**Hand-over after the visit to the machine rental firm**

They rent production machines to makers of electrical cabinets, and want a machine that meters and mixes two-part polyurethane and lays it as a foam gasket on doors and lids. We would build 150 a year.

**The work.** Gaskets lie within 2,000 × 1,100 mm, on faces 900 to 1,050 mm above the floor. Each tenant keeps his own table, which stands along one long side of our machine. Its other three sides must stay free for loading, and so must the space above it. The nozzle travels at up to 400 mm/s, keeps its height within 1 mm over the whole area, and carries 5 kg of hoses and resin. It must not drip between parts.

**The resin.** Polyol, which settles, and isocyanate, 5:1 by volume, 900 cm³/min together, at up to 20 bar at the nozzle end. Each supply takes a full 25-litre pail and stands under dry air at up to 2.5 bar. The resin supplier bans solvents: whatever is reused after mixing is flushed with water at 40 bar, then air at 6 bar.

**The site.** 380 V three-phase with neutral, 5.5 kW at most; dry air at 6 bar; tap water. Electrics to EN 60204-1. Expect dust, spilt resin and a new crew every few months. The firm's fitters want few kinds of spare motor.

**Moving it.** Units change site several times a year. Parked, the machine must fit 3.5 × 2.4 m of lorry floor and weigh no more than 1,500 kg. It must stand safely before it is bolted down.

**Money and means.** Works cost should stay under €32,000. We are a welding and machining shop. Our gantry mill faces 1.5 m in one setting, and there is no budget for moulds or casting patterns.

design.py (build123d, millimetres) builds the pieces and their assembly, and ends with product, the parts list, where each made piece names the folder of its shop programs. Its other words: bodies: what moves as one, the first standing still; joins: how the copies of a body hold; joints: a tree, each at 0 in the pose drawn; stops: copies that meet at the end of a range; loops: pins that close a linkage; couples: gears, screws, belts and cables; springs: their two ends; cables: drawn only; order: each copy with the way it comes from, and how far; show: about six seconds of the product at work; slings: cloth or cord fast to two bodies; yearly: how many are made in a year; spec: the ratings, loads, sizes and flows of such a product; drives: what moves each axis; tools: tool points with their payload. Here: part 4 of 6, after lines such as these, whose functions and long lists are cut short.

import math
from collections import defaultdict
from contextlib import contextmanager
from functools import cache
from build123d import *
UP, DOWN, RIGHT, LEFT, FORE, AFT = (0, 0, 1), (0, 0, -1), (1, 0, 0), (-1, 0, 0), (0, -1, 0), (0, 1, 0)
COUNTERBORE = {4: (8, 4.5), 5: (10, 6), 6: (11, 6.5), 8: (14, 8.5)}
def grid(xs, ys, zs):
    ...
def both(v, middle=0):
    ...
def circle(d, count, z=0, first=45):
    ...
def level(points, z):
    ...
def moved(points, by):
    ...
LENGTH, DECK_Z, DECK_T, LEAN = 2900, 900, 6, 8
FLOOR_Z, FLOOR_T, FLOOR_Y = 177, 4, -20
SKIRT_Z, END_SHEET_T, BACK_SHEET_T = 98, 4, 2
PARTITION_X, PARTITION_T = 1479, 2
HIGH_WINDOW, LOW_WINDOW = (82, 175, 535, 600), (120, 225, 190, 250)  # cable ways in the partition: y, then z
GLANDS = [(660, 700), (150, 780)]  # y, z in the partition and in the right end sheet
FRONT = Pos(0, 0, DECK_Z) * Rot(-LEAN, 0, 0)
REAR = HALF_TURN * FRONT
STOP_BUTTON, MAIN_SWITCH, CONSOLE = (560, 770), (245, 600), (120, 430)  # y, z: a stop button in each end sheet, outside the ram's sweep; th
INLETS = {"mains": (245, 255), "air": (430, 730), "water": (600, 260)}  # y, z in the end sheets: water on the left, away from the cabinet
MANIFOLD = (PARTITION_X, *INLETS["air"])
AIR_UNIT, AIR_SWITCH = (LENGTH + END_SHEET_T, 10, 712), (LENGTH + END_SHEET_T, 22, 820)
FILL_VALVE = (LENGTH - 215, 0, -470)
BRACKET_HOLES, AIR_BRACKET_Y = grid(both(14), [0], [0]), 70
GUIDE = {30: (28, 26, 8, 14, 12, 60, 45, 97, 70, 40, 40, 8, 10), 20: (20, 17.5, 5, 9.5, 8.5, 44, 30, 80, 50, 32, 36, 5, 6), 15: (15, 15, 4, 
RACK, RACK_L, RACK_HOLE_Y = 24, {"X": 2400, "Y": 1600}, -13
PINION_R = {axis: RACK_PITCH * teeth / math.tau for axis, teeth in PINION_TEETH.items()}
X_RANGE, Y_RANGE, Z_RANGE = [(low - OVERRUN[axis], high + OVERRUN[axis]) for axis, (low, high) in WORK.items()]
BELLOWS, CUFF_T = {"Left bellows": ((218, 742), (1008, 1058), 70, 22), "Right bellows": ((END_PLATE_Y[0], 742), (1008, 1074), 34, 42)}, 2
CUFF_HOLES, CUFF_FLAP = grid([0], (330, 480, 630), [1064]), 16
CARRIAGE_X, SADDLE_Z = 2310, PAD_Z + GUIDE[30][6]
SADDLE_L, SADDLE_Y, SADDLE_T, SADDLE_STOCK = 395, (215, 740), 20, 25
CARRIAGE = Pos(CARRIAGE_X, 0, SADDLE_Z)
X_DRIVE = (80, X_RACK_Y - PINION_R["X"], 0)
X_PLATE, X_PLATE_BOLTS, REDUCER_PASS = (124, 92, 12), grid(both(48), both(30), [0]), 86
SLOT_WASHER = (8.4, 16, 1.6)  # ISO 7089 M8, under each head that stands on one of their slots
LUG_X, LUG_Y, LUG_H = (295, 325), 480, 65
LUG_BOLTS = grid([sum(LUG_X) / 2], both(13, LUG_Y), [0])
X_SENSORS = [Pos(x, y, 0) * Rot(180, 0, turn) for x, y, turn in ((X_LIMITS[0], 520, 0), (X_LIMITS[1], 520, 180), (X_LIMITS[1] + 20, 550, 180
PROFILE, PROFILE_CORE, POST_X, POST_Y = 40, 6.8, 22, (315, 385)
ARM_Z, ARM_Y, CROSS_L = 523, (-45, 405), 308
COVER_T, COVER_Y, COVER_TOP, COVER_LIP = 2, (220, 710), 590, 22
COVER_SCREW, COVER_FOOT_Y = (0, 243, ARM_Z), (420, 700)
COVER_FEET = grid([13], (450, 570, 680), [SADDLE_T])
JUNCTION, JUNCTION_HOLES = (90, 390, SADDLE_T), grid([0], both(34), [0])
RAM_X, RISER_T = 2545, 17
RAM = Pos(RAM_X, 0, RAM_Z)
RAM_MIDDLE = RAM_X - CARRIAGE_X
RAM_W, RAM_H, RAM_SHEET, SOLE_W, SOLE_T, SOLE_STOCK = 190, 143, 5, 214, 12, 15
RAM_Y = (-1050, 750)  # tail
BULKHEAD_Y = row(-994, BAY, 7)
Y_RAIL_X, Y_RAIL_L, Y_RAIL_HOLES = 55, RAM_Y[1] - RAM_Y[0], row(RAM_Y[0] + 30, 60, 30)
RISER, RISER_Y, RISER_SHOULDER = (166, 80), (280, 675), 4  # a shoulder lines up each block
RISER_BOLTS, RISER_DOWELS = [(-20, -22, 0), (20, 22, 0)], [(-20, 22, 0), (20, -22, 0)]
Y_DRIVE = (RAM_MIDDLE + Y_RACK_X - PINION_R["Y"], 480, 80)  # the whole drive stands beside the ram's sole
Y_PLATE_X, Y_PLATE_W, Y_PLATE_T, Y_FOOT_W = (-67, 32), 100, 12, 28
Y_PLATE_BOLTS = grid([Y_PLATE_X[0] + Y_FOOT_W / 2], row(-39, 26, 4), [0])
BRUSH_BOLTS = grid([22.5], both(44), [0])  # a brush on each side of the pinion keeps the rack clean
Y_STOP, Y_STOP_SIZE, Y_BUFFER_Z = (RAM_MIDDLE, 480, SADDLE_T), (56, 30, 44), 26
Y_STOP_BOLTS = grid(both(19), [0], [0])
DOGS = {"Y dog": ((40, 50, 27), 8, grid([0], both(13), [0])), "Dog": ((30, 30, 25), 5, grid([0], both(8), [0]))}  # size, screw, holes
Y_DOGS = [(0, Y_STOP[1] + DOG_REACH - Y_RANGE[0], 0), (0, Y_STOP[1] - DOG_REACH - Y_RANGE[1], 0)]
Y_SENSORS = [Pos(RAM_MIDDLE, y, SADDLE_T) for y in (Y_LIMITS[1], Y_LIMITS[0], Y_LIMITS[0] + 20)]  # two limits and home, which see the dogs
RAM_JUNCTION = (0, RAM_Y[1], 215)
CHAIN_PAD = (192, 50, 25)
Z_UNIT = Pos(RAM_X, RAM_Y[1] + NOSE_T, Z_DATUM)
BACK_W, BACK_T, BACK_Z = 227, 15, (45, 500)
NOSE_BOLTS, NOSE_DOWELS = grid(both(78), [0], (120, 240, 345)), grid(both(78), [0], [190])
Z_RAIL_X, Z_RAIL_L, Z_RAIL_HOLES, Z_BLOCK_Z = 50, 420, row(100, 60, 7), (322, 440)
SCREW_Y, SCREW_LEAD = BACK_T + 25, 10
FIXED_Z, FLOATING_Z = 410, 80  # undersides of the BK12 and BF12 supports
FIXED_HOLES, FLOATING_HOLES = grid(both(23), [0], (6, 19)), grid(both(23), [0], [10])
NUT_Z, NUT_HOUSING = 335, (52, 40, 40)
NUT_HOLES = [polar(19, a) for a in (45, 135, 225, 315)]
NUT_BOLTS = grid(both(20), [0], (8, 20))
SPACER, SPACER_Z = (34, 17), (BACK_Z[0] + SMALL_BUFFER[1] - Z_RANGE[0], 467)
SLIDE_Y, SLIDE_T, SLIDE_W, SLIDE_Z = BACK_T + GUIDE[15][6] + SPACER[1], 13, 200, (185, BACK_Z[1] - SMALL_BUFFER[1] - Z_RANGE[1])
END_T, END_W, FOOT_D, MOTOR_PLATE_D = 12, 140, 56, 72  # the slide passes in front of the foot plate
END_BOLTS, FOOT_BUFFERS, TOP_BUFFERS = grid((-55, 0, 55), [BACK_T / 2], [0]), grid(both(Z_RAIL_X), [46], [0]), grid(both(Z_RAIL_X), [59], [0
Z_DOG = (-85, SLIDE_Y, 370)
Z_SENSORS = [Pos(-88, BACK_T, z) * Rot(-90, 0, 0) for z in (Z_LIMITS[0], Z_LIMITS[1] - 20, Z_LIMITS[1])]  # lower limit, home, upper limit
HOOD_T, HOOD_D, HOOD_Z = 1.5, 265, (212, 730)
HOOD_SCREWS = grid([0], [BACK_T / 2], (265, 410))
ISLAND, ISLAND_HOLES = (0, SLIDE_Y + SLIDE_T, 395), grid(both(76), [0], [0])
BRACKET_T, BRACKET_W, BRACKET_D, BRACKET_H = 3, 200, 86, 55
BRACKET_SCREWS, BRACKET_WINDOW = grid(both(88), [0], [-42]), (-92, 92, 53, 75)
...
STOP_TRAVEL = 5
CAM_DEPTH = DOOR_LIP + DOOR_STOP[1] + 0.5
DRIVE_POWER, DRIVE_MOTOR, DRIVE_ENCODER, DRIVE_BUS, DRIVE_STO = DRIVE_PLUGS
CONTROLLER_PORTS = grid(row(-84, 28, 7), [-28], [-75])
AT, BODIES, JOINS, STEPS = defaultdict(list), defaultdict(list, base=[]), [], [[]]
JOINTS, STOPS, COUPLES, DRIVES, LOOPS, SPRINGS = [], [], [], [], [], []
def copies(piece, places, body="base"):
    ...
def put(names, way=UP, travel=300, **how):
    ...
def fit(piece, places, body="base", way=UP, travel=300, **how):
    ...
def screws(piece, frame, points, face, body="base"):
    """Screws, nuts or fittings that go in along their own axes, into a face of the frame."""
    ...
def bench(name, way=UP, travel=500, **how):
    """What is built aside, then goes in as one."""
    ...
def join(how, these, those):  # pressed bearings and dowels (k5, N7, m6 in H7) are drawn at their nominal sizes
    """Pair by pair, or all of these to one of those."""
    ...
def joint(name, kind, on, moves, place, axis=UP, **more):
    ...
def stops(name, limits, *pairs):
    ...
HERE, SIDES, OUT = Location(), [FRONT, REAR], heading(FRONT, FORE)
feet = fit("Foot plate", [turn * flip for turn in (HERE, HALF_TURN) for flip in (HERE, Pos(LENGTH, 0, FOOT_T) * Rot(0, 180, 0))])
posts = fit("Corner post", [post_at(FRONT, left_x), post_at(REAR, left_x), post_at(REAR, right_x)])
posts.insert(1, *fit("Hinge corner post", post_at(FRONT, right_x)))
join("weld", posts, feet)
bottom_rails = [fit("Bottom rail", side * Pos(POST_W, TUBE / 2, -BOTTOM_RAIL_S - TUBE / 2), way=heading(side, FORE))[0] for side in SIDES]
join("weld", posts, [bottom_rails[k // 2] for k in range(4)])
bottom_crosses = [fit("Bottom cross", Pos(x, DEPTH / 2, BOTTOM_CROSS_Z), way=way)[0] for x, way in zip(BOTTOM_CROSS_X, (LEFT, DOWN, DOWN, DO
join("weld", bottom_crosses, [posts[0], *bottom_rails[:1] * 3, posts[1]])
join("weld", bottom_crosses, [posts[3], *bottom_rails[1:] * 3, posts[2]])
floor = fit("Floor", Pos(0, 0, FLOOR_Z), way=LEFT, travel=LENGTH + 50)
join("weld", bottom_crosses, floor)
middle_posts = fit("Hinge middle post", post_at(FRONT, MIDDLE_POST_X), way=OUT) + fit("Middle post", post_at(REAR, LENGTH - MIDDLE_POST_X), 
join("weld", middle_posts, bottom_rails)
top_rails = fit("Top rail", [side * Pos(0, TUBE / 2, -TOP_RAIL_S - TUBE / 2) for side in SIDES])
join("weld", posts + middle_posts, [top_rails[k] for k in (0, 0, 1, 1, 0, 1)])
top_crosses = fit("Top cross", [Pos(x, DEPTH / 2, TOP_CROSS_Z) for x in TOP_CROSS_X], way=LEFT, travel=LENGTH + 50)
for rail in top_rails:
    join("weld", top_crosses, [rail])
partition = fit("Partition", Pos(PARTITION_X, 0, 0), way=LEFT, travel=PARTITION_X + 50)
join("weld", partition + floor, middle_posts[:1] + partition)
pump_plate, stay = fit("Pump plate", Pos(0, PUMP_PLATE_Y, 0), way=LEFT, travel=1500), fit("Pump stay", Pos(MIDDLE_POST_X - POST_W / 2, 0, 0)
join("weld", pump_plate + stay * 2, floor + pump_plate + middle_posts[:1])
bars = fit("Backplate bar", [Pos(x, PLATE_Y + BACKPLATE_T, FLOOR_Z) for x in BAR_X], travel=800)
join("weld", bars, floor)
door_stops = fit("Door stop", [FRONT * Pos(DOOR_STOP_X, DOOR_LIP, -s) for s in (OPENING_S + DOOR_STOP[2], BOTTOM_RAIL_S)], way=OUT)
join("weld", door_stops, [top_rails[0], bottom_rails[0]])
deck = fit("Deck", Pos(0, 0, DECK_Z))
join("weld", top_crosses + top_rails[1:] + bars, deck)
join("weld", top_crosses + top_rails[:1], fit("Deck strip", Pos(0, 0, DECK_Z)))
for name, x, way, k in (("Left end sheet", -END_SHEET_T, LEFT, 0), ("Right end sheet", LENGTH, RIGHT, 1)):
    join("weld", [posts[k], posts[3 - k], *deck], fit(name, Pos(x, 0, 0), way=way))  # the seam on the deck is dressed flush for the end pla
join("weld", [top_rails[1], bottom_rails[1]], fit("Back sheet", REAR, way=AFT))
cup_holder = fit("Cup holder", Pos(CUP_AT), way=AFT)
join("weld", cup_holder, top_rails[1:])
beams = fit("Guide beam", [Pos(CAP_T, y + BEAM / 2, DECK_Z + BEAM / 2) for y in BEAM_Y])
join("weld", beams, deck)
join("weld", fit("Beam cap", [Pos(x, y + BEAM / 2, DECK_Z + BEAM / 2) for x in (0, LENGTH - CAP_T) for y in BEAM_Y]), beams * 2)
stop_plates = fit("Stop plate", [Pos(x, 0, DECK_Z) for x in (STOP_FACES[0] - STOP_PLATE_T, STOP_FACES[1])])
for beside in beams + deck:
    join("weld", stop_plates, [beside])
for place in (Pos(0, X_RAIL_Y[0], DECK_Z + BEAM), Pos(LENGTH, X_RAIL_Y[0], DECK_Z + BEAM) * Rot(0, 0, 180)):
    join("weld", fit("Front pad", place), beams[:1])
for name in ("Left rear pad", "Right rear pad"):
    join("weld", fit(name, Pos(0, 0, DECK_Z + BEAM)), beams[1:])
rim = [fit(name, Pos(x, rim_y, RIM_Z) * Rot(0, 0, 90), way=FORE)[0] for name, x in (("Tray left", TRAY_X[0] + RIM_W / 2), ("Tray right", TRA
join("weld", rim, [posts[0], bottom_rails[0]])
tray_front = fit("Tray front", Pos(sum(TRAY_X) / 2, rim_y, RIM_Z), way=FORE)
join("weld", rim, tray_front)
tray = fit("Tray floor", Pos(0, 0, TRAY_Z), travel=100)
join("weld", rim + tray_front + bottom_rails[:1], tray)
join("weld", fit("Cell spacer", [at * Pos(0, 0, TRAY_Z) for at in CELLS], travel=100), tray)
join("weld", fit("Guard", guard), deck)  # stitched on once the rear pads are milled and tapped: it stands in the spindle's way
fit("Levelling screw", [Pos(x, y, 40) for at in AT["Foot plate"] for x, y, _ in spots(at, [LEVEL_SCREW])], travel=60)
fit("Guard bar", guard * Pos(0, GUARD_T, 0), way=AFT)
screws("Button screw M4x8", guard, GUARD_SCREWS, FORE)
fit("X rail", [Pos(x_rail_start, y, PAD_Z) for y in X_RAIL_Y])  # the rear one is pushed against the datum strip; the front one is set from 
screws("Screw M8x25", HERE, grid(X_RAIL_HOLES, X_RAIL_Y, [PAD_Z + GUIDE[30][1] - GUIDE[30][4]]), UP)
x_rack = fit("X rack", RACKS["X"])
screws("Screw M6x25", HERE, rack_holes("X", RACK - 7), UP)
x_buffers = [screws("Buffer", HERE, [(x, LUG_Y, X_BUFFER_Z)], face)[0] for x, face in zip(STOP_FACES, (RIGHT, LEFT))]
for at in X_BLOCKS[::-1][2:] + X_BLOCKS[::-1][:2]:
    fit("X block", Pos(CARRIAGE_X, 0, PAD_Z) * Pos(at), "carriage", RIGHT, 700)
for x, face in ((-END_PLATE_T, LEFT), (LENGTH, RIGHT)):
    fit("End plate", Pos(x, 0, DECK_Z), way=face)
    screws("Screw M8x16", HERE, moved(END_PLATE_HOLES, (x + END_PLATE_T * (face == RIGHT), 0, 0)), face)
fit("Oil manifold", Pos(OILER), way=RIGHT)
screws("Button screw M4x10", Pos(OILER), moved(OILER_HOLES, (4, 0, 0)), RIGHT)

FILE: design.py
def servo(name, place, frame, body, turning, brake=False):
    """A servo, shaft down at place; its rotor belongs to the body turning."""
    size, length = {60: "400 W", 80: "750 W"}[frame], SERVO[frame][7]
    parts = copies(f"Servo {size}", place, body) + copies(f"Servo {size} rotor", place, turning)
    parts += copies(f"Servo {size} encoder", place * Pos(0, 0, length + BRAKE_H * brake), body) + (copies("Servo brake", place * Pos(0, 0, length), body) if brake else [])
    put(parts, travel=80)
    screws({60: "Screw M5x16", 80: "Screw M6x20"}[frame], place, servo_holes(frame, SERVO[frame][3]), UP, body)
    SERVOS[name] = (place, frame, body, length + BRAKE_H * brake)
    return parts


def reducer(name, kind, place, body, output):
    """A planetary reducer; its input turns with the motor."""
    if kind == "Reducer 80":
        case = copies(kind, place, body)
    else:
        case = copies(f"{kind} flange", place, body) + copies(f"{kind} ring", place * Pos(0, 0, RING_Z[0]), body) + copies(f"{kind} adapter", place, body)
    out, sun = copies(f"{kind} output", place, output), copies(f"{kind} input", place, f"{name} rotor")
    put(case + out + sun, travel=80)
    joint(output, "hinge", body, output, place)
    joint(f"{name} rotor", "hinge", body, f"{name} rotor", place)
    COUPLES.append({"follows": f"{name} rotor", "drive": output, "ratio": RATIO[kind], "between": sun + out, "unit": True})
    return out, sun


def rack_drive(name, place, rack, torque):
    """What follows the reducer on its plate: the pinion and the servo. torque is the motor's rated one."""
    (kind, frame, drop), (screw, length, _, washer), turning = RACK_DRIVES[name], SHAFT_END[name], f"{name} pinion"
    wheel = fit(turning, place * Pos(0, 0, -drop), turning, DOWN, 60)
    fit(f"{name} end washer", place * Pos(0, 0, -drop - washer), turning, DOWN, 20)
    screws(f"Screw M{screw}x{length}", place, [(0, 0, -drop - washer)], DOWN, turning)
    motor = servo(name, place * Pos(0, 0, REDUCER[frame][3]), frame, "carriage", f"{name} rotor")
    COUPLES.append({"follows": turning, "drive": name, "ratio": math.degrees(1 / PINION_R[name]), "between": wheel + rack})
    force = round(torque * RATIO[kind] * 0.9 / PINION_R[name] * 1000, -1)
    DRIVES.append({"joint": name, "by": motor[:2], "rated": force, "peak": 3 * force, "speed": 500, "brake": False})
    return motor


SERVOS = {}
# ---- Carriage
with bench("carriage", path=[[0, -6, 0], [0, 0, 400]]):
    fit("Saddle", CARRIAGE, "carriage")
    lug = fit("Stop lug", CARRIAGE * Pos(sum(LUG_X) / 2, LUG_Y, 0), "carriage", DOWN)
    sunk = SADDLE_T - COUNTERBORE[8][1]
    screws("Screw M8x25", CARRIAGE, level(LUG_BOLTS, sunk), UP, "carriage")
    for sensors, face in ((X_SENSORS, DOWN), (Y_SENSORS, UP)):
        fit("Proximity switch", [CARRIAGE * at for at in sensors], "carriage", face, 50)
        screws("Screw M3x12", CARRIAGE, sensor_holes(sensors, 6), face, "carriage")
    junction = CARRIAGE * Pos(JUNCTION) * Rot(0, 0, 90)
    fit("Sensor junction", junction, "carriage")
    screws("Screw M4x12", junction, level(JUNCTION_HOLES, 4), UP, "carriage")
    x_drive = CARRIAGE * Pos(X_DRIVE)
    fit("X motor plate", x_drive, "carriage", DOWN)
    screws("Washer M8", x_drive, level(X_PLATE_BOLTS, SADDLE_T), UP, "carriage")
    screws("Screw M8x30", x_drive, level(X_PLATE_BOLTS, SADDLE_T + SLOT_WASHER[2]), UP, "carriage")
    _, sun = reducer("X", "Reducer 80", x_drive, "carriage", "X pinion")
    screws("Screw M6x20", x_drive, circle(70, 4, -X_PLATE[2]), DOWN, "carriage")
    join("clamp", sun, rack_drive("X", x_drive, x_rack, 2.39)[1:2])
    fit("Chain post", [CARRIAGE * Pos(POST_X, y, SADDLE_T) for y in POST_Y], "carriage")
    screws("Screw M8x30", CARRIAGE, grid([POST_X], POST_Y, [COUNTERBORE[8][1]]), DOWN, "carriage")
screws("Screw M8x20", CARRIAGE, level(X_BLOCK_HOLES, sunk), UP, "carriage")
stops("X", X_RANGE, lug + x_buffers[:1], lug + x_buffers[1:])
for y in RISER_Y:
    riser = CARRIAGE * Pos(RAM_MIDDLE, y, SADDLE_T)
    join("press", fit("Dowel", [riser * Pos(x, y, -10) for x, y, _ in RISER_DOWELS], "carriage", travel=40), ["Saddle-1"])
    with bench(f"riser at {y}", travel=100):
        fit("Riser", riser, "carriage")
        fit("Y block", [riser * Pos(x, 0, RISER_T + GUIDE[20][6]) * Rot(0, 0, 90) * Rot(180, 0, 0) for x in both(Y_RAIL_X)], "carriage")
        screws("Screw M5x16", riser, level(Y_BLOCK_HOLES, COUNTERBORE[5][1]), DOWN, "carriage")
    screws("Screw M8x25", riser, level(RISER_BOLTS, RISER_T - COUNTERBORE[8][1]), UP, "carriage")
y_stop = CARRIAGE * Pos(Y_STOP)
fit("Y stop", y_stop, "carriage")
screws("Screw M8x50", y_stop, level(Y_STOP_BOLTS, Y_STOP_SIZE[2] - COUNTERBORE[8][1]), UP, "carriage")
y_buffers = [screws("Buffer", y_stop, [(0, s * Y_STOP_SIZE[1] / 2, Y_BUFFER_Z)], (0, s, 0), "carriage")[0] for s in (1, -1)]


def dog(piece, place, body):
    (_, _, h), screw, points = DOGS[piece]
    name = fit(piece, place, body, heading(place, UP), 60)
    screws(f"Screw M{screw}x30", place, level(points, h - COUNTERBORE[screw][1]), UP, body)
    return name


# ---- Ram: stitch-welded, then its underside and nose are milled
with bench("ram", AFT, 1900):
    sole = fit("Ram sole", RAM, "ram")
    webs = fit("Bulkhead", [RAM * Pos(0, y, SOLE_T) for y in BULKHEAD_Y], "ram")
    join("weld", webs, sole)
    sides = fit("Ram side", [RAM * Pos(x, 0, 0) for x in (-RAM_W / 2, RAM_W / 2 - RAM_SHEET)], "ram")
    for side in sides:
        join("weld", sole + webs, [side])
    top = fit("Ram top", RAM * Pos(0, 0, RAM_H - RAM_SHEET), "ram")
    join("weld", sides, top)
    nose = fit("Nose plate", RAM * Pos(0, RAM_Y[1], 0), "ram", AFT)
    gussets = fit("Gusset", [RAM * Pos(x, RAM_Y[1], RAM_H) for x in (-RAM_W / 2, RAM_W / 2 - RAM_SHEET)], "ram")
    join("weld", sole + sides + top + gussets, nose)
    join("weld", gussets + fit("Chain pad", RAM * Pos(0, CHAIN_PAD_Y, RAM_H + CHAIN_PAD[2] / 2), "ram"), top)
    fit("Y rail", [RAM * Pos(x, RAM_Y[0], 0) * Rot(0, 0, 90) * Rot(180, 0, 0) for x in both(Y_RAIL_X)], "ram", DOWN)  # the left one bears on the datum strip; the right one is drawn tight last, as it leaves the blocks
    screws("Screw M5x16", RAM, grid(both(Y_RAIL_X), Y_RAIL_HOLES, [GUIDE[20][4] - GUIDE[20][1]]), DOWN, "ram")
    y_rack = fit("Y rack", RAM * RACKS["Y"], "ram", DOWN)
    screws("Screw M6x25", RAM, rack_holes("Y", RACK - 7), DOWN, "ram")
    y_dogs = dog("Y dog", RAM * Pos(Y_DOGS[0]) * Rot(180, 0, 0), "ram")
y_dogs += dog("Y dog", RAM * Pos(Y_DOGS[1]) * Rot(180, 0, 0), "ram")
joint("Y", "slide", "carriage", "ram", RAM * Pos(0, Y_STOP[1], 0), AFT, range=list(Y_RANGE))
stops("Y", Y_RANGE, *map(list, zip(y_dogs, y_buffers)))
y_drive = CARRIAGE * Pos(Y_DRIVE)
with bench("Y drive", path=[[-6, 0, 0], [0, 0, 600]]):
    fit("Y motor plate", y_drive, "carriage")
    fit("Rack brush", [y_drive * Pos(x, y, -Y_PLATE_T) for x, y, _ in BRUSH_BOLTS], "carriage", DOWN)
    screws("Screw M4x16", y_drive, level(BRUSH_BOLTS, -COUNTERBORE[4][1]), UP, "carriage")
    _, sun = reducer("Y", "Y reducer", y_drive, "carriage", "Y pinion")
    screws("Screw M5x16", y_drive, servo_holes(60, COUNTERBORE[5][1] - Y_PLATE_T), DOWN, "carriage")
    join("clamp", sun, rack_drive("Y", y_drive, y_rack, 1.27)[1:2])
fit("Y motor foot", y_drive * Pos(0, 0, -Y_PLATE_T - Y_FOOT_H), "carriage", LEFT)
screws("Washer M8", y_drive, Y_PLATE_BOLTS, UP, "carriage")
screws("Screw M8x80", y_drive, level(Y_PLATE_BOLTS, SLOT_WASHER[2]), UP, "carriage")

# ---- Z unit
ram_junction = RAM * Pos(RAM_JUNCTION) * Rot(90, 0, 0)
fit("Sensor junction", ram_junction, "ram", FORE, 400)
screws("Screw M4x12", ram_junction, level(JUNCTION_HOLES, 4), UP, "ram")
join("press", fit("Dowel", [Z_UNIT * aim((x, -10, z), AFT) for x, _, z in NOSE_DOWELS], "ram", AFT, 40), nose)
fit("Z back plate", Z_UNIT, "ram", AFT)
screws("Screw M8x20", Z_UNIT, moved(NOSE_BOLTS, (0, BACK_T - COUNTERBORE[8][1], 0)), AFT, "ram")
upright = lambda x, z: Z_UNIT * Location(Plane(origin=(x, BACK_T, z), x_dir=UP, z_dir=AFT))
z_rail_start = (Z_RAIL_HOLES[0] + Z_RAIL_HOLES[-1] - Z_RAIL_L) / 2
fit("Z rail", [upright(x, z_rail_start) for x in both(Z_RAIL_X)], "ram", AFT)
screws("Screw M4x16", Z_UNIT, moved(Z_RAIL_POINTS, (0, GUIDE[15][1] - GUIDE[15][4], 0)), AFT, "ram")
for z in Z_BLOCK_Z:
    fit("Z block", [upright(x, z) for x in both(Z_RAIL_X)], "slide")
fit("Proximity switch", [Z_UNIT * at for at in Z_SENSORS], "ram", AFT, 50)
screws("Screw M3x12", Z_UNIT, sensor_holes(Z_SENSORS, 6), AFT, "ram")
on_screw = lambda z: Z_UNIT * Pos(0, SCREW_Y, z)
with bench("ball screw", AFT):
    spindle, nut = copies("Ball screw", on_screw(0), "Z screw"), copies("Ball nut", on_screw(NUT_Z + NUT_HOUSING[2]), "slide")
    put(spindle + nut)
    fit("Nut housing", on_screw(NUT_Z), "slide", DOWN, 320)
    screws("Screw M5x20", on_screw(NUT_Z + NUT_HOUSING[2]), level(NUT_HOLES, 10), UP, "slide")
    pair = on_screw(FIXED_BEARING_Z)
    put(copies("Fixed support", on_screw(FIXED_Z), "ram") + copies("Thrust bearing outer ring", pair, "ram") + copies("Thrust bearing inner ring", pair, "Z screw"), travel=100)
    fit("Locknut", on_screw(FIXED_BEARING_Z + 16), "Z screw", travel=60)
    inner = copies("Support bearing inner ring", on_screw(FLOATING_BEARING_Z), "Z screw")
    put(copies("Floating support", on_screw(FLOATING_Z), "ram") + copies("Support bearing outer ring", on_screw(FLOATING_BEARING_Z), "ram") + inner, DOWN, 40)
    join("press", inner, spindle)
    z_coupling = fit("Coupling 14x10", on_screw(SCREW_TOP - 15) * Rot(0, 0, 90), "Z screw", travel=40)
screws("Screw M5x45", on_screw(0), moved(FIXED_HOLES, (0, 7.5, FIXED_Z)) + moved(FLOATING_HOLES, (0, 7.5, FLOATING_Z)), AFT, "ram")
spacers = fit("Z spacer", [Z_UNIT * Pos(x, SLIDE_Y - SPACER[1], 0) for x in both(Z_RAIL_X)], "slide", AFT)
with bench("slide", AFT):
    slide = fit("Z slide", Z_UNIT, "slide")
    dog("Dog", Z_UNIT * Pos(Z_DOG) * Rot(90, 0, 0), "slide")
    housing = fit("Head housing", HEAD, "slide", AFT)
    for z in (HOUSING_FLOOR, HOUSING_H - BUSH_L):
        join("press", fit("Quill bush", HEAD * Pos(0, 0, BODY_H + z), "slide", travel=90), housing)
    join("press", fit("Dowel", HEAD * Pos(*QUILL_KEY, BODY_H + HOUSING_H - 10), "slide", travel=30), housing)
    screws("Screw M6x20", HEAD, moved(HOUSING_BOLTS, (0, COUNTERBORE[6][1] - SLIDE_T, 0)), FORE, "slide")
screws("Screw M4x30", Z_UNIT, moved(SLIDE_BLOCK_HOLES, (0, -COUNTERBORE[4][1], 0)), AFT, "slide")
screws("Screw M5x16", Z_UNIT, moved(on_slide(NUT_BOLTS, (0, 0, NUT_Z)), (0, -COUNTERBORE[5][1], 0)), AFT, "slide")
z_buffers = []
for name, z, face, buffers in (("Z foot plate", BACK_Z[0], DOWN, FOOT_BUFFERS), ("Z motor plate", BACK_Z[1], UP, TOP_BUFFERS)):
    with bench(name.lower(), face, 100):
        fit(name, Z_UNIT * Pos(0, 0, z), "ram")
        z_buffers += screws("Small buffer", Z_UNIT, level(buffers, z), tuple(-Vector(face)), "ram")
    screws("Screw M5x16", Z_UNIT, level(END_BOLTS, z + face[2] * (END_T - COUNTERBORE[5][1])), face, "ram")
motor = servo("Z", on_screw(BACK_Z[1] + END_T) * Rot(0, 0, 90), 60, "ram", "Z screw", brake=True)
join("clamp", spindle + motor[1:2], z_coupling)
joint("Z", "slide", "ram", "slide", on_screw(NUT_Z), range=list(Z_RANGE))
joint("Z screw", "hinge", "ram", "Z screw", on_screw(FIXED_Z))
stops("Z", Z_RANGE, spacers[:1] + z_buffers[:1], slide + z_buffers[-1:])
COUPLES.append({"follows": "Z screw", "drive": "Z", "ratio": -360 / SCREW_LEAD, "between": spindle + nut, "unit": True})
DRIVES.append({"joint": "Z", "by": motor[:2], "rated": 710, "peak": 710, "speed": 400, "brake": True})  # the drives of Z, mixer and pumps are limited to the rated torque

# ---- Mixing head
cylinder_at = HEAD * Pos(0, CYLINDER_Y, BODY_H + LEDGE_H)
cylinder = put(copies("Shut-off cylinder", cylinder_at, "slide") + copies("Shut-off rod", cylinder_at, "quill"), RIGHT, 150)
screws("Screw M5x40", cylinder_at, level(CYLINDER_BOLTS, CYLINDER_H - 5.5), UP, "slide")
with bench("spindle", travel=400):
    shaft = fit("Mixer shaft", HEAD, "mixer")
    for z, way in zip(BEARING_Z, (DOWN, UP)):
        inner, outer = copies("Bearing 6000 inner ring", HEAD * Pos(0, 0, z), "mixer"), copies("Bearing 6000 outer ring", HEAD * Pos(0, 0, z), "quill")
        put(inner + outer, way, 60)
        join("press", inner, shaft)
    fit("Quill", HEAD, "quill", DOWN, 130)
    fit("Lantern", HEAD, "quill", travel=80)
    screws("Screw M4x16", HEAD, level(QUILL_BOLTS, QUILL_Z[1] + LUG_T - 3), UP, "quill")
    coupling = fit("Coupling 14x10", HEAD * Pos(0, 0, SHAFT_TOP - 12) * Rot(0, 0, 180), "mixer", travel=80)
screws("Screw M6x20", HEAD, [(0, CYLINDER_Y, QUILL_Z[1] + LUG_T)], UP, "quill")
motor = servo("mixer", HEAD * Pos(0, 0, QUILL_Z[1] + LANTERN_H) * Rot(0, 0, 180), 60, "quill", "mixer")
join("clamp", shaft + motor[1:2], coupling)
fit("Valve island", Z_UNIT * Pos(ISLAND), "slide", RIGHT)
screws("Screw M4x12", Z_UNIT * Pos(ISLAND), moved(ISLAND_HOLES, (0, 4, 0)), AFT, "slide")
for carrier, at in BRACKETS.items():
    at = Z_UNIT * at
    with bench(f"{carrier} hose bracket", heading(at, AFT), 100):
        bracket = fit("Hose bracket", at, carrier)
        join("press", fit(f"{carrier.title()} hose grip", at * Pos(0, sum(BRACKET_WINDOW[2:]) / 2, 0), carrier, travel=30), bracket)
    screws("Screw M5x12", at, moved(BRACKET_SCREWS, (0, BRACKET_T, 0)), AFT, carrier)
with bench("mixing body", DOWN, 120):
    body = fit("Mixing body", HEAD, "slide")
    join("press", fit("Mixer seal", HEAD * Pos(0, 0, MIXER_SEAL_Z), "slide", DOWN, 80), body)
screws("Screw M6x80", HEAD, level(BODY_BOLTS, COUNTERBORE[6][1]), DOWN, "slide")
rotor = fit("Mixing rotor", HEAD, "mixer", DOWN, 120)  # the motor turns the way that tightens it
with bench("chamber", DOWN, 90):
    chamber = fit("Mixing chamber", HEAD, "slide")
    fit("Chamber O-ring", HEAD * Pos(0, 0, sum(CHAMBER_GROOVE[1:]) / 2), "slide", travel=30)
joint("shut-off", "slide", "slide", "quill", HEAD * Pos(0, 0, BODY_H), range=[-SHUT_OFF, 0])
joint("mixer", "hinge", "quill", "mixer", HEAD * Pos(0, 0, BEARING_Z[0]))
stops("shut-off", (-SHUT_OFF, 0), rotor + chamber, cylinder)
DRIVES.append({"joint": "shut-off", "by": cylinder, "rated": 410, "peak": 410, "speed": 50})
DRIVES.append({"joint": "mixer", "by": motor[:2], "rated": 1.27, "peak": 1.27, "speed": 27000})  # 4500 rpm, where 0.85 N m is left
for name, at in VALVE_AT.items():
    at, moving = HEAD * at, f"needle {name}"
    out, back = heading(at, UP), heading(at, DOWN)
    with bench(f"valve {name}", out, 60):
        case = fit("Valve body", at, "slide")
        fit("Valve O-ring", at * Pos(0, 0, (VALVE_SHANK - PORT[1]) / 2), "slide", back, 40)
        fit("Needle guide", at * Pos(0, 0, GUIDE_RING_Z), "slide", out, 80)
        fit("Needle O-ring", at * Pos(0, 0, sum(SEAL_Z) / 2), "slide", out, 80)
        fit("Seal gland", at, "slide", out, 80)
        with bench(moving, out, 130):
            piston = fit("Valve piston", at, moving)
            fit("Piston O-ring", at * Pos(0, 0, sum(PISTON_GROOVE[1:]) / 2), moving, out, 20)
            fit("Stem O-ring", at * Pos(0, 0, sum(STEM_GROOVE[1:]) / 2), moving, back, 20)
            needle = fit("Valve needle", at, moving, back, 20)
            join("glue", needle, piston)  # thread locker
        spring = fit("Valve spring", at * Pos(0, 0, PISTON_Z[1]), "slide", out, 40)
        fit("Valve cap", at, "slide", out, 30)
        limit = screws("Set screw M5x30", at, [(0, 0, PISTON_Z[1] + VALVE_LIFT + 30)], UP, "slide")
        screws("Nut M5", at, [(0, 0, CAP_TOP)], UP, "slide")
    screws("Screw M4x12", at, level(VALVE_SCREWS, VALVE_FLANGE[1]), UP, "slide")
    screws(f"Hose tail {HEAD_HOSE[name]}", at, [VALVE_PORT], LEFT, "slide")
    screws("Air fitting", at, [VALVE_AIR], LEFT, "slide")
    joint(f"valve {name}", "slide", "slide", moving, at, range=[0, VALVE_LIFT])
    stops(f"valve {name}", (0, VALVE_LIFT), needle + case, piston + limit)
    SPRINGS.append({"copy": spring[0], "from": [moving, spots(at, [(0, 0, PISTON_Z[1])])[0]], "to": ["slide", spots(at, [(0, 0, SPRING_TOP)])[0]]})
    DRIVES.append({"joint": f"valve {name}", "by": case + piston, "rated": 200, "peak": 200, "speed": 50})
with bench("hood", travel=620):
    hood = fit("Hood front", Z_UNIT, "ram")
    for x, face in ((-BACK_W / 2 - HOOD_T, LEFT), (BACK_W / 2, RIGHT)):
        join("weld", fit("Hood side", Z_UNIT * Pos(x, 0, 0), "ram", face), hood)
for s in (-1, 1):
    screws("Button screw M4x10", Z_UNIT, moved(HOOD_SCREWS, (s * (BACK_W / 2 + HOOD_T), 0, 0)), (s, 0, 0), "ram")

# ---- Chain bracket, carriage cover and chains
arm_at = CARRIAGE * Pos(POST_X, ARM_Y[0], ARM_Z) * Rot(-90, 0, 0)
cross_y = ARM_Y[0] + PROFILE / 2
END_SCREWS = {"X": grid([POST_X], both(END_FOOT_Y, X_CHAIN_Y), [ARM_Z + PROFILE / 2]), "Y": grid(both(END_FOOT_Y, RAM_MIDDLE), [cross_y], [ARM_Z + PROFILE / 2])}
with bench("chain bracket"):
    arm = fit("Chain arm", arm_at, "carriage")
    fit("T-nut", [CARRIAGE * Pos(p) * Rot(0, 0, 90) for p in END_SCREWS["X"]] + [CARRIAGE * Pos(COVER_T, *COVER_SCREW[1:]) * Rot(0, -90, 0) * Rot(0, 0, 90)], "carriage", FORE, 320)
    join("press", fit("Profile cap", arm_at, "carriage", FORE, 30), arm)
    fit("Chain cross", CARRIAGE * Pos(POST_X + PROFILE / 2, cross_y, ARM_Z) * Rot(0, 90, 0), "carriage", RIGHT)
    screws("Screw M8x60", CARRIAGE, [(POST_X - PROFILE / 2, cross_y, ARM_Z)], LEFT, "carriage")
    fit("T-nut", [CARRIAGE * Pos(p) for p in END_SCREWS["Y"]], "carriage", RIGHT, 320)
screws("Screw M8x60", CARRIAGE, grid([POST_X], POST_Y, [ARM_Z + PROFILE / 2]), UP, "carriage")
fit("Carriage cover", CARRIAGE, "carriage", LEFT)
screws("Button screw M5x12", CARRIAGE, [COVER_SCREW], LEFT, "carriage")
screws("Button screw M5x12", CARRIAGE, moved(COVER_FEET, (0, 0, COVER_T)), UP, "carriage")
link_body = lambda axis, k: f"{axis} link {k + 1}"
pivot_name = lambda axis, k: f"{axis} chain hinge {k}"
for axis, start in (("X", "base"), ("Y", "ram")):
    places, turns = chain_places(axis), chain_shape(axis)
    first = places[0] * Rot(0, -turns[0], 0)
    plugs = lambda place, body: copies(f"{axis} chain pivot", [place * aim((0, s * LINK_W / 2, 0), (0, s, 0)) for s in (-1, 1)], body)
    put(copies(f"{axis} chain first end", first, start) + plugs(first, start), in_place="opened")
    screws("Button screw M5x10", first, grid([-END_HOLES[1]], both(END_FOOT_Y), [END_DROP[axis] - 4]), DOWN, start)
    bodies = [link_body(axis, k) for k in range(len(places) - 1)] + ["carriage"]
    for place, name in zip(places, bodies[:-1]):
        link = put(copies(f"{axis} chain link", place, name) + plugs(place * Pos(LINK, 0, 0), name), in_place="opened")
        if name in (bodies[0], bodies[-2]):
            join("press", fit(f"{axis} cable clamp", place * Pos(LINK / 2, 0, 0) * Rot(0, 90, 0) * Rot(0, 0, 90), name, heading(place, RIGHT), 80), link[:1])
    pivots = list(enumerate(zip([start] + bodies, bodies)))
    if axis == "X":  # this chain is counted from the carriage, though its lower run lies on the deck
        pivots = [(k, pair[::-1]) for k, pair in pivots[::-1]]
    for k, pair in pivots[:-1]:
        joint(pivot_name(axis, k), "hinge", *pair, places[k], FORE if axis == "X" else AFT, range=[round(-10 - turns[k], 1), round(35 - turns[k], 1)], limp=True)
    k, pair = pivots[-1]
    fit(f"{axis} chain last end", places[-1], "carriage", in_place="opened")
    screws("Button screw M5x12", CARRIAGE, moved(END_SCREWS[axis], (0, 0, 4)), UP, "carriage")
    LOOPS.append({"between": list(pair), "at": list(places[k].position), "axis": heading(first, AFT)})

fit("Left bellows", HERE, in_place="opened")
screws("Button screw M4x10", HERE, moved(CUFF_HOLES, (CUFF_T, 0, 0)), RIGHT)
screws("Button screw M4x10", HERE, moved(CUFF_HOLES, (CARRIAGE_X - CUFF_T, 0, 0)), LEFT, "carriage")
fit("Right bellows", Pos(RIGHT_BELLOWS_X, 0, 0), in_place="opened")
for carrier, points in FLAP_HOLES.items():
    screws("Button screw M4x10", Pos(RIGHT_BELLOWS_X, 0, 0), points, UP, carrier)


def duct(name, place, holes):
    way_in = [list(Vector(heading(place, UP)) * 50), [0, -800, 0]]
    trough = fit(name, place, path=way_in)
    screws("Button screw M4x6", place, grid(holes, [0], [1.5]), UP)
    join("snap", fit(name + " lid", place * Pos(0, 0, DUCT), path=way_in), trough)


facing = lambda frame, p: frame * Pos(p) * Rot(90, 0, 0)


def panel_device(name, collar, head, place, t, body, kind, limits, contacts="Contact block"):
    parts = put(copies(collar, place, body) + copies(head, place, name), heading(place, UP), 40)
    behind, out = (120, -900) if body == "base" else (30, 100)
    fit(contacts, place * aim((0, 0, -t), DOWN), body, path=[list(Vector(heading(place, DOWN)) * behind), [0, out, 0]])
    joint(name, kind, body, name, place, range=limits, holds_by=parts)
    return parts


on_end = lambda side, y, z: Location(Plane(origin=(LENGTH / 2 + side * (LENGTH / 2 + END_SHEET_T), y, z), x_dir=(0, side, 0), z_dir=(side, 0, 0)))
for k, side in enumerate((-1, 1)):
    parts = panel_device(f"stop button {k + 1}", "Stop button", "Stop mushroom", on_end(side, *STOP_BUTTON), END_SHEET_T, "base", "slide", [-STOP_TRAVEL, 0])
    stops(f"stop button {k + 1}", (-STOP_TRAVEL, 0), parts, parts)
panel_device("main switch", "Main switch", "Main switch handle", on_end(1, *MAIN_SWITCH), END_SHEET_T, "base", "hinge", [0, 90], "Main switch block")
join("rests", fit("Waste cup", Pos(CUP_AT), path=[[0, 0, CUP[2] + 10], [0, 300, 0]]), cup_holder)
screws("Bulkhead union", HERE, [(-END_SHEET_T, *INLETS["water"])], LEFT)
fit("Union nut", aim((0, *INLETS["water"]), RIGHT), path=[[150, 0, 0], [0, -900, 0]])
for at, fitting, nut in ((INLETS["mains"], "Mains inlet", "Inlet nut"), (CONSOLE, "Console socket", "Inlet nut"), (INLETS["air"], "Bulkhead union", "Union nut")):
    screws(fitting, HERE, [(LENGTH + END_SHEET_T, *at)], RIGHT)
    fit(nut, aim((LENGTH, *at), LEFT), path=[[-150, 0, 0], [0, -900, 0]])
fit("Air manifold", Pos(MANIFOLD), path=[[-200, 0, 0], [0, -900, 0]])
fit("Union nut", Pos(PARTITION_T, 0, 0) * aim(MANIFOLD, RIGHT), path=[[30, 0, 0], [0, -900, 0]])
fit("Cable gland", aim((PARTITION_X + PARTITION_T, *GLANDS[0]), RIGHT), path=[[40, 0, 0], [0, -900, 0]])
fit("Gland nut", aim((PARTITION_X, *GLANDS[0]), LEFT), path=[[-200, 0, 0], [0, -900, 0]])
for name, window in (("High cable entry", HIGH_WINDOW), ("Low cable entry", LOW_WINDOW)):
    join("press", fit(name, Pos(PARTITION_X + PARTITION_T, sum(window[:2]) / 2, sum(window[2:]) / 2) * Location(Plane.YZ), path=[[40, 0, 0], [0, -900, 0]]), partition)
screws("Cable gland", HERE, [(LENGTH + END_SHEET_T, *GLANDS[1])], RIGHT)
fit("Gland nut", aim((LENGTH, *GLANDS[1]), LEFT), path=[[-150, 0, 0], [0, -900, 0]])


# ---- Bay: rinse unit, ducts, pumps
rinse = Pos(RINSE_TANK)
with bench("rinse tank", path=[[0, 0, 10], [0, -800, 0]]):
    trough = fit("Rinse tank", rinse)
    inlet_end = rinse * Rot(0, 0, 180)
    for end, turn, fittings in (("Rinse tank end", rinse, {"Bulkhead union": RINSE_LOW, "Level switch": RINSE_LEVEL}), ("Rinse inlet end", inlet_end, {"Drain plug": RINSE_LOW, "Bulkhead union": RINSE_INLET})):
        join("weld", fit(end, turn, way=heading(turn, RIGHT)), trough)  # TIG
        for fitting, port in fittings.items():
            screws(fitting, turn, [port], RIGHT)
            screws("Union nut", turn, [(RINSE_SIZE[0] / 2, *port[1:])], LEFT)
    overflow = inlet_end * Pos(RINSE_OVERFLOW) * Location(Plane.YZ)
    fit("Overflow elbow", overflow, way=LEFT, travel=30)
    screws("Overflow nut", overflow, [(0, 0, -RINSE_T)], DOWN)
screws("Screw M6x12", HERE, level(RINSE_TANK_HOLES, FLOOR_Z + RINSE_T), UP)
rinse_top = rinse * Pos(0, 0, RINSE_SIZE[2])
with bench("rinse lid", path=[[0, 0, 40], [0, -800, 0]]):
    rinse_lid = fit("Rinse tank lid", rinse_top)
    fit("Bow handle", rinse_top * Pos(0, 0, RINSE_T))
    screws("Button screw M4x10", rinse_top, grid(both(HANDLE_SPAN / 2), [0], [0]), DOWN)
join("rests", rinse_lid, trough)
rinse_pump = put(copies("Rinse pump", Pos(RINSE_PUMP)) + copies("Unloader knob", Pos(RINSE_PUMP) * Pos(UNLOADER)), path=[[0, 0, 300], [0, -900, 0]])
JOINS.append([*rinse_pump, "press"])  # the knob turns on its spindle, and is set once
screws("Screw M6x16", HERE, level(RINSE_PUMP_HOLES, FLOOR_Z + 6), UP)
screws("Nut M6", HERE, level(RINSE_TANK_HOLES + RINSE_PUMP_HOLES, FLOOR_Z - FLOOR_T), DOWN)
fill_valve = REAR * Pos(FILL_VALVE) * Rot(-90, 0, 180)
fit("Fill valve", fill_valve, path=[[0, -50, 0], [0, 0, 120], [0, -1000, 0]])
screws("Button screw M4x10", REAR, moved(BRACKET_HOLES, Vector(FILL_VALVE) - Vector(0, BACK_SHEET_T, 0)), FORE)
duct("Long duct", Pos(BAY_DUCT), DUCT_HOLES)
duct("Short duct", Pos(TRAY_DUCT) * Rot(0, 0, -90), TRAY_DUCT_HOLES)
for name, at in PUMPS.items():
    at, width, turning = Pos(at), GEAR_W[name], f"pump {name}"
    gears, flange_at = at * Pos(0, 0, -PUMP_BLOCK_H), at * Pos(0, 0, BELL_H)
    with bench(turning, FORE, 400):
        fit("Pump bracket", at)
        out, sun = reducer(turning, "Reducer 60", flange_at, "base", turning)
        screws("Screw M5x20", flange_at, servo_holes(60, -12), DOWN)
        coupling = fit("Coupling 14x12", at * Pos(0, 0, PUMP_SHAFT_TOP - JAW_HUB), turning, DOWN, 100)
        driver = copies(f"Pump {name} drive gear", gears, turning)
        idler = copies(f"Pump {name} idler gear", gears * Pos(2 * PORT_X, 0, 0) * Rot(0, 0, 180 / PUMP_TEETH), f"{turning} idler")
        put(copies(f"Pump {name} block", at) + copies(f"Pump {name} packing", at) + copies(f"Pump {name} gear plate", gears) + copies(f"Pump {name} cover", gears * Pos(0, 0, -width)) + driver + idler, DOWN, 120)
        screws("Screw M5x65", at, level(PUMP_BOLTS, -PUMP_BLOCK_H), DOWN)
        motor = servo(turning, flange_at * Pos(0, 0, REDUCER[60][3]), 60, "base", f"{turning} rotor")
        join("clamp", out + driver + sun, coupling * 2 + motor[1:2])
        tee = at * Pos(PORT_X, 34, -PUMP_BLOCK_H / 2) * Rot(-90, 0, 180)
        fit(f"Outlet tee {name}", tee, way=AFT, travel=30)
        screws("Pump relief valve", at, [RELIEF], AFT)
    screws("Screw M6x16", at, moved(EAR_BOLTS, (0, -BELL_EAR, 0)), FORE)
    screws(f"Suction tail {name}", at, [(PORT_X, -34, -PUMP_BLOCK_H / 2)], FORE)
    fit("Pressure sensor", tee * aim((0, 9, 28), AFT), path=[[0, 0, 720 - tee.position.Z], [0, -600, 0]])
    joint(f"{turning} idler", "hinge", "base", f"{turning} idler", gears * Pos(2 * PORT_X, 0, 0))
    COUPLES.append({"follows": f"{turning} idler", "drive": turning, "ratio": -1, "between": idler + driver})
    DRIVES.append({"joint": turning, "by": motor[:2], "rated": 11.4, "peak": 11.4, "speed": 1800})

# ---- Tanks: TIG-welded, polished and pressure-tested
fit("Load cell", [at * Pos(0, 0, CELL_Z) for at in CELLS], travel=60)
for at in CELLS:
    screws("Screw M6x30", at, grid(CELL_BOLTS, [0], [CELL_Z + CELL_H]), UP)
AIR_SET, OUTLETS = {}, {}
for name, (x, y) in TANKS.items():
    tank, legs = Pos(x, y, 0), [Pos(x, y, 0) * Rot(0, 0, a) for a in LEG_ANGLES]
    OUTLETS[name] = outlet = tank * Pos(0, 0, OUTLET_Z) * Rot(0, 0, OUTLET_TURN[name])
    with bench(f"tank {name}", path=[[0, 0, 40], [0, -600, 0]]):
        shell = fit("Tank shell", tank * Pos(0, 0, SHELL_Z[0]))
        bottom = fit("Tank bottom", tank * Pos(0, 0, BOSS_Z + BOSS_H + SHELL_T), way=DOWN)
        join("weld", bottom + fit("Outlet boss", tank * Pos(0, 0, BOSS_Z), way=DOWN) + fit("Tank flange", tank * Pos(0, 0, SHELL_Z[1])), shell + bottom + shell)
        tubes = fit("Tank leg", [at * Pos(LEG_R, 0, LEG_Z) for at in legs], way=DOWN)
        join("weld", tubes, shell)
        join("weld", [fit("Leg cap", at * Pos(LEG_R, 0, LEG_TOP) * Rot(0, 45, 0), way=heading(at, RIGHT), travel=60)[0] for at in legs], tubes)
        join("weld", fit("Tank foot", [at * Pos(0, 0, CELL_Z + CELL_H) for at in legs], way=DOWN), tubes)
        fit(f"Outlet elbow {name}", outlet, way=DOWN, travel=40)
        valve, ahead = outlet * Rot(0, -90 * (name == "A"), 0), heading(outlet, FORE)
        ball = valve * Pos(0, BALL_Y, 0)
        cock = put(copies(f"Ball valve {name}", valve) + copies(f"Valve lever {name}", ball, f"lever {name}"), ahead, 40)
        fit(f"Strainer {name}", outlet, way=ahead, travel=40)
        fit(f"Hose elbow {name}", outlet, way=ahead, travel=40)
    joint(f"outlet valve {name}", "hinge", "base", f"lever {name}", ball, RIGHT, range=[0, 90], holds_by=cock)
    fit("Nut M8", [at * Pos(FOOT_BOLT_R, 0, LEG_Z) for at in legs], travel=20)
    fit("Foot bolt", [at * Pos(FOOT_BOLT_R, 0, LEG_Z + 18) for at in legs], travel=800)
    fit("Lid O-ring", tank * Pos(0, 0, LID_Z - LID_T - GROOVE[1] / 2), travel=40)
    top = tank * Pos(0, 0, LID_Z)
    with bench(f"lid {name}", travel=600):
        cover = fit(f"Lid {name}", top)
        if name == "B":
            join("weld", fit("Lid handle", top * Pos(0, 0, -3) * Rot(0, 0, LID_HANDLE_ANGLE)), cover)
        else:
            stirrer, turned_with = top * Rot(0, 0, STIRRER_ANGLE), tank * Rot(0, 0, STIRRER_ANGLE)
            join("press", fit("Stirrer seal", top * Pos(0, 0, -STIRRER_SEAL[2] - PEDESTAL_SPIGOT), travel=30), cover)
            with bench("pedestal", travel=100):
                column = fit("Pedestal", stirrer * Pos(0, 0, PLATE_T))
                for z, way in ((PLATE_T + PEDESTAL_SPIGOT, DOWN), (PLATE_T + COLUMN_H - 10, UP)):
                    inner, outer = copies("Bearing 6003 inner ring", stirrer * Pos(0, 0, z), "stirrer"), copies("Bearing 6003 outer ring", stirrer * Pos(0, 0, z))
                    put(inner + outer, way, 30)
                    join("press", outer, column)
                fit("Centring ring", stirrer, way=DOWN, travel=30)
                fit("Pedestal base", stirrer, way=DOWN)
                screws("Screw M4x12", stirrer, level(COLUMN_BOLTS, COUNTERBORE[4][1]), DOWN)
            screws("Screw M5x12", stirrer, level(PEDESTAL_BOLTS, PLATE_T - 1), UP)
            fit("Stirrer shaft", turned_with * Pos(0, 0, PADDLE_Z), "stirrer", DOWN, 200)
            fit("E-clip", turned_with * Pos(0, 0, PADDLE_Z + CLIP_Z), "stirrer", heading(stirrer, RIGHT), 40)
            fit("Pedestal top", stirrer * Pos(0, 0, PLATE_T + COLUMN_H), travel=120)
            screws("Screw M4x12", stirrer, level(COLUMN_BOLTS, GEARBOX_Z - LID_Z - COUNTERBORE[4][1]), UP)
            fit("Key", turned_with * Pos(KEY_FLOOR, 0, PADDLE_Z + KEY_Z), "stirrer", heading(stirrer, RIGHT), 20)
            gearbox = turned_with * Pos(0, 0, GEARBOX_Z)
            gearmotor = put(copies("Stirrer gearmotor", gearbox) + copies("Stirrer output", gearbox, "stirrer"), travel=120)
            screws("Screw M6x16", gearbox, level(GEARBOX_BOLTS, 8), UP)
            fit("Paddle", turned_with * Pos(STIRRER_FLAT, 0, PADDLE_Z), "stirrer", heading(stirrer, RIGHT), 40)
            screws("Screw M6x16", turned_with, grid([STIRRER_FLAT + 3], [0], [PADDLE_Z + z for z in PADDLE_HOLES]), RIGHT, "stirrer")
            joint("stirrer", "hinge", "base", "stirrer", gearbox)
            DRIVES.append({"joint": "stirrer", "by": gearmotor, "rated": 15, "peak": 20, "speed": 324})
    fit("Washer M10", [top * Pos(p) for p in LID_BOLTS], travel=20)
    screws("Screw M10x25", top, level(LID_BOLTS, 2), UP)
    screws("Safety valve" if name == "A" else "Lid plug", tank, [SPARE_PORT[name]], UP)
    filling = top * Pos(FILLING_PORT) * Pos(0, 0, OUTLET_Y[0]) * Rot(-90, 0, 0)  # a ball valve that stands on the lid, drawn shut
    ball = filling * Pos(0, BALL_Y, 0) * Rot(90, 0, 0)
    cock = put(copies(f"Ball valve {name}", filling) + copies(f"Valve lever {name}", ball, f"filling lever {name}"), travel=40)
    joint(f"filling valve {name}", "hinge", "base", f"filling lever {name}", ball, RIGHT, range=[-90, 0], holds_by=cock)
    screws(f"Filling plug {name}", filling, [(0, OUTLET_Y[1], 0)], FORE)
    port = tank * Pos(AIR_PORT[name]) * Rot(0, 0, 90 * (name == "A"))
    fit("Slide valve", port, travel=30)
    fit("Air elbow", port, travel=30)
    AIR_SET[name] = port * Pos(REGULATOR)
    JOINS.append([*put(copies("Regulator", AIR_SET[name]) + copies("Regulator knob", AIR_SET[name] * Pos(0, 0, 36)), heading(port, RIGHT), 30), "press"])  # the knob is pulled, turned, and pushed to lock
    for fitting, side in zip({"A": ("Port plug", "Tank switch"), "B": ("Gauge", "Relief valve")}[name], (-1, 1)):
        screws(fitting, AIR_SET[name], [(0, 18 * side, 0)], (0, side, 0))

# ---- Cabinet
with_out = lambda points, t: moved(points, (0, -t, 0))


def earth_stud(point):
    """On bare metal."""
    fit("Earth lock washer", facing(HERE, point), way=FORE, travel=600)
    fit("Earth lug", facing(HERE, point) * Pos(0, 0, EARTH_WASHER_T), way=FORE, travel=600)
    screws("Screw M6x12", HERE, with_out([point], EARTH_WASHER_T + EARTH_LUG_T), FORE)


earth_stud((BAR_X[0], PLATE_Y + BACKPLATE_T, FRAME_EARTH_Z))
with bench("backplate", FORE, 600):
    fit("Backplate", Pos(BACKPLATE_X[0], PLATE_Y, BACKPLATE_Z[0]))
    earth_stud(EARTH_STUD)
    screws("Nut M6", HERE, with_out([EARTH_STUD], -BACKPLATE_T), AFT)
screws("Screw M8x12", HERE, BACKPLATE_BOLTS, FORE)
fit("Servo drive", [Pos(x, PLATE_Y, DRIVE_Z) for x in DRIVE_X], way=FORE, travel=600)
fit("Motion controller", Pos(CONTROLLER), way=FORE, travel=600)
screws("Button screw M4x8", HERE, with_out(DRIVE_POINTS + moved(CONTROLLER_HOLES, CONTROLLER), 3), FORE)
screws("Board spacer", BOARD, BOARD_HOLES, UP)
fit("Valve board", BOARD * Pos(0, 0, SPACER_H), way=FORE, travel=600)
screws("Screw M3x6", BOARD, level(BOARD_HOLES, SPACER_H + BOARD_T), UP)
# name: width, height, depth, poles, what it is
DIN_DEVICES = {"Earth block": (60, 50, 48, 6, "earth terminal blocks 4 mm2, joined by the rail"), "Circuit breaker": (72, 82, 72, 4, "circuit breaker 4-pole C16, 30 mA residual current"),
               "Mains filter": (60, 110, 85, 4, "mains filter 3-phase and neutral 400 V 16 A"), "Contactor": (45, 78, 88, 5, "contactor 18 A, 24 V DC coil, mirror contact"), "Safety relay": (45, 100, 112, 6, "two-channel safety relay 24 V with monitored reset"),
               "Power supply": (63, 124, 114, 5, "power supply 230 V to 24 V 10 A, with earth terminal"), "Motor starter": (45, 90, 96, 4, "motor starter with overload relay 230 V 6 A, 24 V coil, earth terminal"), "Weighing module": (70, 90, 62, 6, "two-channel load cell amplifier 24 V"),
               "Stirrer starter": (45, 90, 96, 5, "motor starter with overload relay 230 V 1 to 1.6 A, 24 V coil, earth terminal"), "Run capacitor": (36, 90, 62, 2, "run capacitor 7 uF 450 V in a rail housing"),
               "Terminal strip": (100, 50, 48, 10, "terminal blocks 24 V, 1.5 mm2")}
DIN_ROW = ["Earth block", "Circuit breaker", "Mains filter", "Contactor", "Contactor", "Safety relay", "Power supply", "Stirrer starter", "Run capacitor", "Motor starter", "Weighing module", "Terminal strip"]
DIN_AT, x = [], DIN_X + 40
din_rail = fit("DIN rail", Pos(DIN_X, PLATE_Y, DIN_Z), way=FORE, travel=600)
screws("Button screw M4x6", HERE, with_out(DIN_POINTS, 1), FORE)
for name in DIN_ROW:
    DIN_AT.append(x + DIN_DEVICES[name][0] / 2)
    join("snap", fit(name, Pos(DIN_AT[-1], PLATE_Y, DIN_Z), way=FORE, travel=600), din_rail)
    x += DIN_DEVICES[name][0] + 14
for at in CABINET_DUCTS:
    duct("Long duct", Pos(at) * Rot(90, 0, 0), DUCT_HOLES)
fit("Air unit", Pos(AIR_UNIT), way=RIGHT)
fit("Air switch", Pos(AIR_SWITCH), way=RIGHT)
screws("Button screw M4x8", HERE, moved(AIR_BRACKET_HOLES, (LENGTH + 3, 0, 0)), RIGHT)

# ---- Doors. They lean in on their stops, and friction hinges hold them at any angle. Two cam locks hold the right one, which traps the left one's lip; two magnets keep that from rattling
for at in AT["Door stop"]:
    screws("Pot magnet", at, [MAGNET_AT], FORE)
unlocked = {f"lock {k + 1}": 90 for k in range(len(LOCKS))}
for name, side, swing, after in (("left", 1, 149, {**unlocked, "right door": 90}), ("right", -1, 169, unlocked)):  # the left one opens to tank B, the right one until its hinges close
    hinge, leaf_body = FRONT * Pos(DOOR_HINGE_X[name], 0, 0), f"{name} door"
    vent = facing(hinge, (side * VENT_X, 0, -VENT_S))
    with bench(leaf_body, OUT):
        leaf = fit(f"{name.title()} door", hinge, leaf_body)
        join("weld", fit("Hinge bar", hinge * Pos(side * HINGE_HOLES[0][0], DOOR_T, 0), leaf_body, heading(hinge, AFT)), leaf)
        if side > 0:
            join("weld", fit("Door lip", hinge, leaf_body, heading(hinge, AFT)), leaf)
        for s in HINGE_S:
            at = hinge * Pos(0, 0, -s) * Rot(0, 90 - 90 * side, 0)
            friction = put(copies("Hinge frame leaf", at) + copies("Hinge door leaf", at, leaf_body), OUT, 40)
        screws("Button screw M5x12", hinge, hinge_holes(side, -HINGE_T), FORE, leaf_body)
        fit("Bow handle", facing(hinge, (side * HANDLE_X, 0, -HANDLE_S)) * Rot(0, 0, 90), leaf_body, OUT, 40)
        screws("Button screw M4x10", hinge, handle_holes(side, DOOR_T), AFT, leaf_body)
        if side > 0:
            join("snap", fit("Filter vent", vent, leaf_body, OUT, 40), leaf)
            FAN = vent * Pos(0, 0, -39)
            fit("Cabinet fan", FAN, leaf_body, heading(vent, DOWN), 40)
            screws("Screw M4x35", FAN, FAN_HOLES, DOWN, leaf_body)
            for k, p in enumerate(SELECTORS):
                panel_device(f"selector {k + 1}", "Selector", "Selector knob", facing(hinge, p), DOOR_T, leaf_body, "hinge", [-90, 0])
        for k, (lock, p) in enumerate(zip(unlocked, LOCKS * (side < 0))):
            at = facing(hinge, p) * Rot(0, 0, 180 * k)
            parts = put(copies("Lock barrel", at, leaf_body) + copies("Lock spindle", at, lock), OUT, 50)
            screws("Lock nut", at, [(0, 0, -DOOR_T)], DOWN, leaf_body)
            joint(lock, "hinge", leaf_body, lock, at, range=[0, 90], holds_by=parts)
    screws("Button screw M5x10", hinge, hinge_holes(-side, -HINGE_T), FORE)
    joint(leaf_body, "hinge", "base", leaf_body, hinge * Pos(0, -HINGE_OUT, -HINGE_S[0]), (0, 0, -side), range=[0, swing], holds_by=friction, after=after)
    stops(leaf_body, [0], leaf + door_stops[:1])

for lock, at in zip(unlocked, AT["Lock barrel"]):
    reach_in = [list(Vector(OUT) * -20), list(vent.position - at.position), list(Vector(OUT) * 300)]
    fit("Lock cam", at, lock, path=reach_in)
    fit("Cam washer", at * aim((0, 0, -CAM_DEPTH - 3), DOWN), lock, path=reach_in)
    fit("Button screw M4x10", at * aim((0, 0, -CAM_DEPTH - 4), DOWN), lock, path=reach_in)
join("snap", fit("Filter vent", vent, leaf_body, OUT, 40), leaf)
STEPS[0][0] = {"put": feet}


# ======================================================================== cables, hoses and tubes

CABLES = []
BLACK, RED, GREY, LIGHT = "#141417 paint", "#8f1826 paint", "#9b9fa0 paint", "#cbcccd paint"
POWER, SIGNAL, WIRE, EARTH, HOSE, AIR = "#1b1b1d rubber", "#4d5055 rubber", "#27407a plastic", "#9fb022 plastic", "#202022 rubber", "#1f4fd0 plastic"


def run(body, corners, radius):
    """Points and directions along straight lines through the corners, with rounded bends."""
    points = [Vector(p) for p in corners]
    ways = [(b - a).normalized() for a, b in zip(points, points[1:])]
    along = [(body, points[0], ways[0])]
    for corner, a, b in zip(points[1:], ways, ways[1:]):
        reach = radius * math.tan(math.radians(a.get_angle(b)) / 2)
        along += [(body, corner - a * reach, a), (body, corner + b * reach, b)]
    return along + [(body, points[-1], ways[-1])]


def sag(body, points, first, last):
    """A hose that hangs through the points."""
    points = [Vector(p) for p in points]
    ways = [Vector(first), *[((b - a).normalized() + (c - b).normalized()).normalized() for a, b, c in zip(points, points[1:], points[2:])], Vector(last)]
    return [(body, p, way) for p, way in zip(points, ways)]


def cable(d, finish, *legs):
    """Each leg is a list of points and directions, or (body, corners)."""
    through = []
    for body, point, way in [p for leg in legs for p in (run(*leg, 3.3 * d) if isinstance(leg, tuple) else leg)]:
        if not through or math.dist(through[-1][1], tuple(point)) > 0.5:
            through.append([body, [round(v, 1) for v in point], [round(v, 3) for v in way]])
    CABLES.append({"d": d, "finish": finish, "through": through})


def on(place, *points):
    return spots(place, points)


def plug(name, encoder):
    """The top of a servo's socket."""
    place, frame, _, length = SERVOS[name]
    return on(place, (-frame / 2 - 7, -12, length + 22) if encoder else (-frame / 2 - 8, 3, SERVO[frame][7] - 22))[0]


def from_drive(name, encoder, y, z):
    """From the front of a drive down into the lane y, z."""
    x, face_y, face_z = Vector(DRIVE_X[list(SERVOS).index(name)], PLATE_Y, DRIVE_Z) + Vector(DRIVE_ENCODER if encoder else DRIVE_MOTOR)
    return [(x, face_y, face_z), (x, y, face_z), (x, y, z)]


def from_controller(port, y, z):
    x, port_y, port_z = Vector(CONTROLLER) + Vector(CONTROLLER_PORTS[port])
    return [(x, port_y, port_z), (x, port_y, z), (x, y, z)]


def from_board(name):
    return on(BOARD, (*BOARD_PLUGS[name], SPACER_H + BOARD_T))[0]


# ---- Through the chains, in three layers: hoses on the outside of each loop. A line's lane is counted across the bundle
BUNDLE_Y, RISER_X, LAYER, UNDER_DRIVES = 120, 1425, 14, 560
RAM_BEND, HUMP, DIP_Z, LOOP_Z = 250, (RAM_X - 40, 490, 1565), 1460, 1666
HEAD_X = HEAD.position.X
(_, RAM_GRIP_Y, _), (_, SLIDE_GRIP_Y, SLIDE_GRIP_Z) = [AT[f"{name} hose grip"][0].position for name in ("Ram", "Slide")]


def through_chain(axis, across, out):
    places = chain_places(axis)[:-1]
    return [(link_body(axis, k), (at * Pos(LINK / 2, across, out)).position, Vector(heading(at, RIGHT))) for k, at in enumerate(places)]


def to_carriage(start, lane, layer):
    """From the bay, up through the deck and along the X chain."""
    x, y, z = RISER_X + LAYER * layer, BUNDLE_Y + lane, CHAINS["X"][0][1] + LAYER * layer
    return [("base", [*start, (x, y, start[-1][2]), (x, y, z), (CHAINS["X"][0][0] - 20, y, z)]), through_chain("X", y - X_CHAIN_Y, -LAYER * layer)]


def off_chain(lane, layer):
    return CHAINS["X"][1][0], BUNDLE_Y + lane, CHAINS["X"][1][1] - LAYER * layer


def to_ram(start, lane, layer):
    """On over the chain bracket and back along the Y chain."""
    out, (y, z), x = -LAYER * (layer + 0.5), CHAINS["Y"][1], Y_CHAIN_X + lane
    bridge = ("carriage", [off_chain(lane, layer), (x, BUNDLE_Y + lane, z + out), (x, y, z + out)])
    return [*to_carriage(start, lane, layer), bridge, [(body, p, -way) for body, p, way in through_chain("Y", -lane, out)[::-1]]], (x, CHAINS["Y"][0][0], CHAINS["Y"][0][1] - out)


def to_hood(start, lane, layer, grip):
    """Up from the ram's top, and into its hose grip from below, so far from the middle."""
    legs, (x, y, z) = to_ram(start, lane, layer)
    up = LAYER * (layer + 0.5)
    return legs, [(x, y, z), (x, RAM_BEND - 0.4 * up, z), (HUMP[0] + lane, HUMP[1] - 0.4 * up, HUMP[2] + up), (RAM_X + grip, RAM_GRIP_Y, DIP_Z + up)]


def to_head(d, finish, start, lane, layer, grip, down):
    """On through the standing loop, which rolls half the Z stroke on its straight legs, and from the slide's grip down."""
    legs, corners = to_hood(start, lane, layer, grip)
    x, r = RAM_X + grip, (SLIDE_GRIP_Y - RAM_GRIP_Y) / 2
    loop = [("ram", Vector(x, RAM_GRIP_Y + r, LOOP_Z + r), Vector(AFT)), *[("slide", Vector(x, SLIDE_GRIP_Y, z), Vector(DOWN)) for z in (LOOP_Z, SLIDE_GRIP_Z + 10)]]
    cable(d, finish, *legs, ("ram", [*corners, (x, RAM_GRIP_Y, LOOP_Z)]), loop, sag("slide", [(x, SLIDE_GRIP_Y, SLIDE_GRIP_Z - 10), *down], DOWN, DOWN))


valve_top = lambda name, port, hose: on(HEAD * VALVE_AT[name], Vector(port) - Vector(tail_length(hose), 0, 0))[0]
valve_inlet = lambda name: valve_top(name, VALVE_PORT, HEAD_HOSE[name])
tee_end = lambda name: (PUMPS[name][0] + PORT_X, PUMPS[name][1] + 34 + OUTLET_TEE_L, PUMPS[name][2] - PUMP_BLOCK_H / 2)
manifold = moved(MANIFOLD_PORTS, MANIFOLD)
rinse_out, rinse_in = moved([RINSE_OUT, RINSE_IN], RINSE_PUMP)
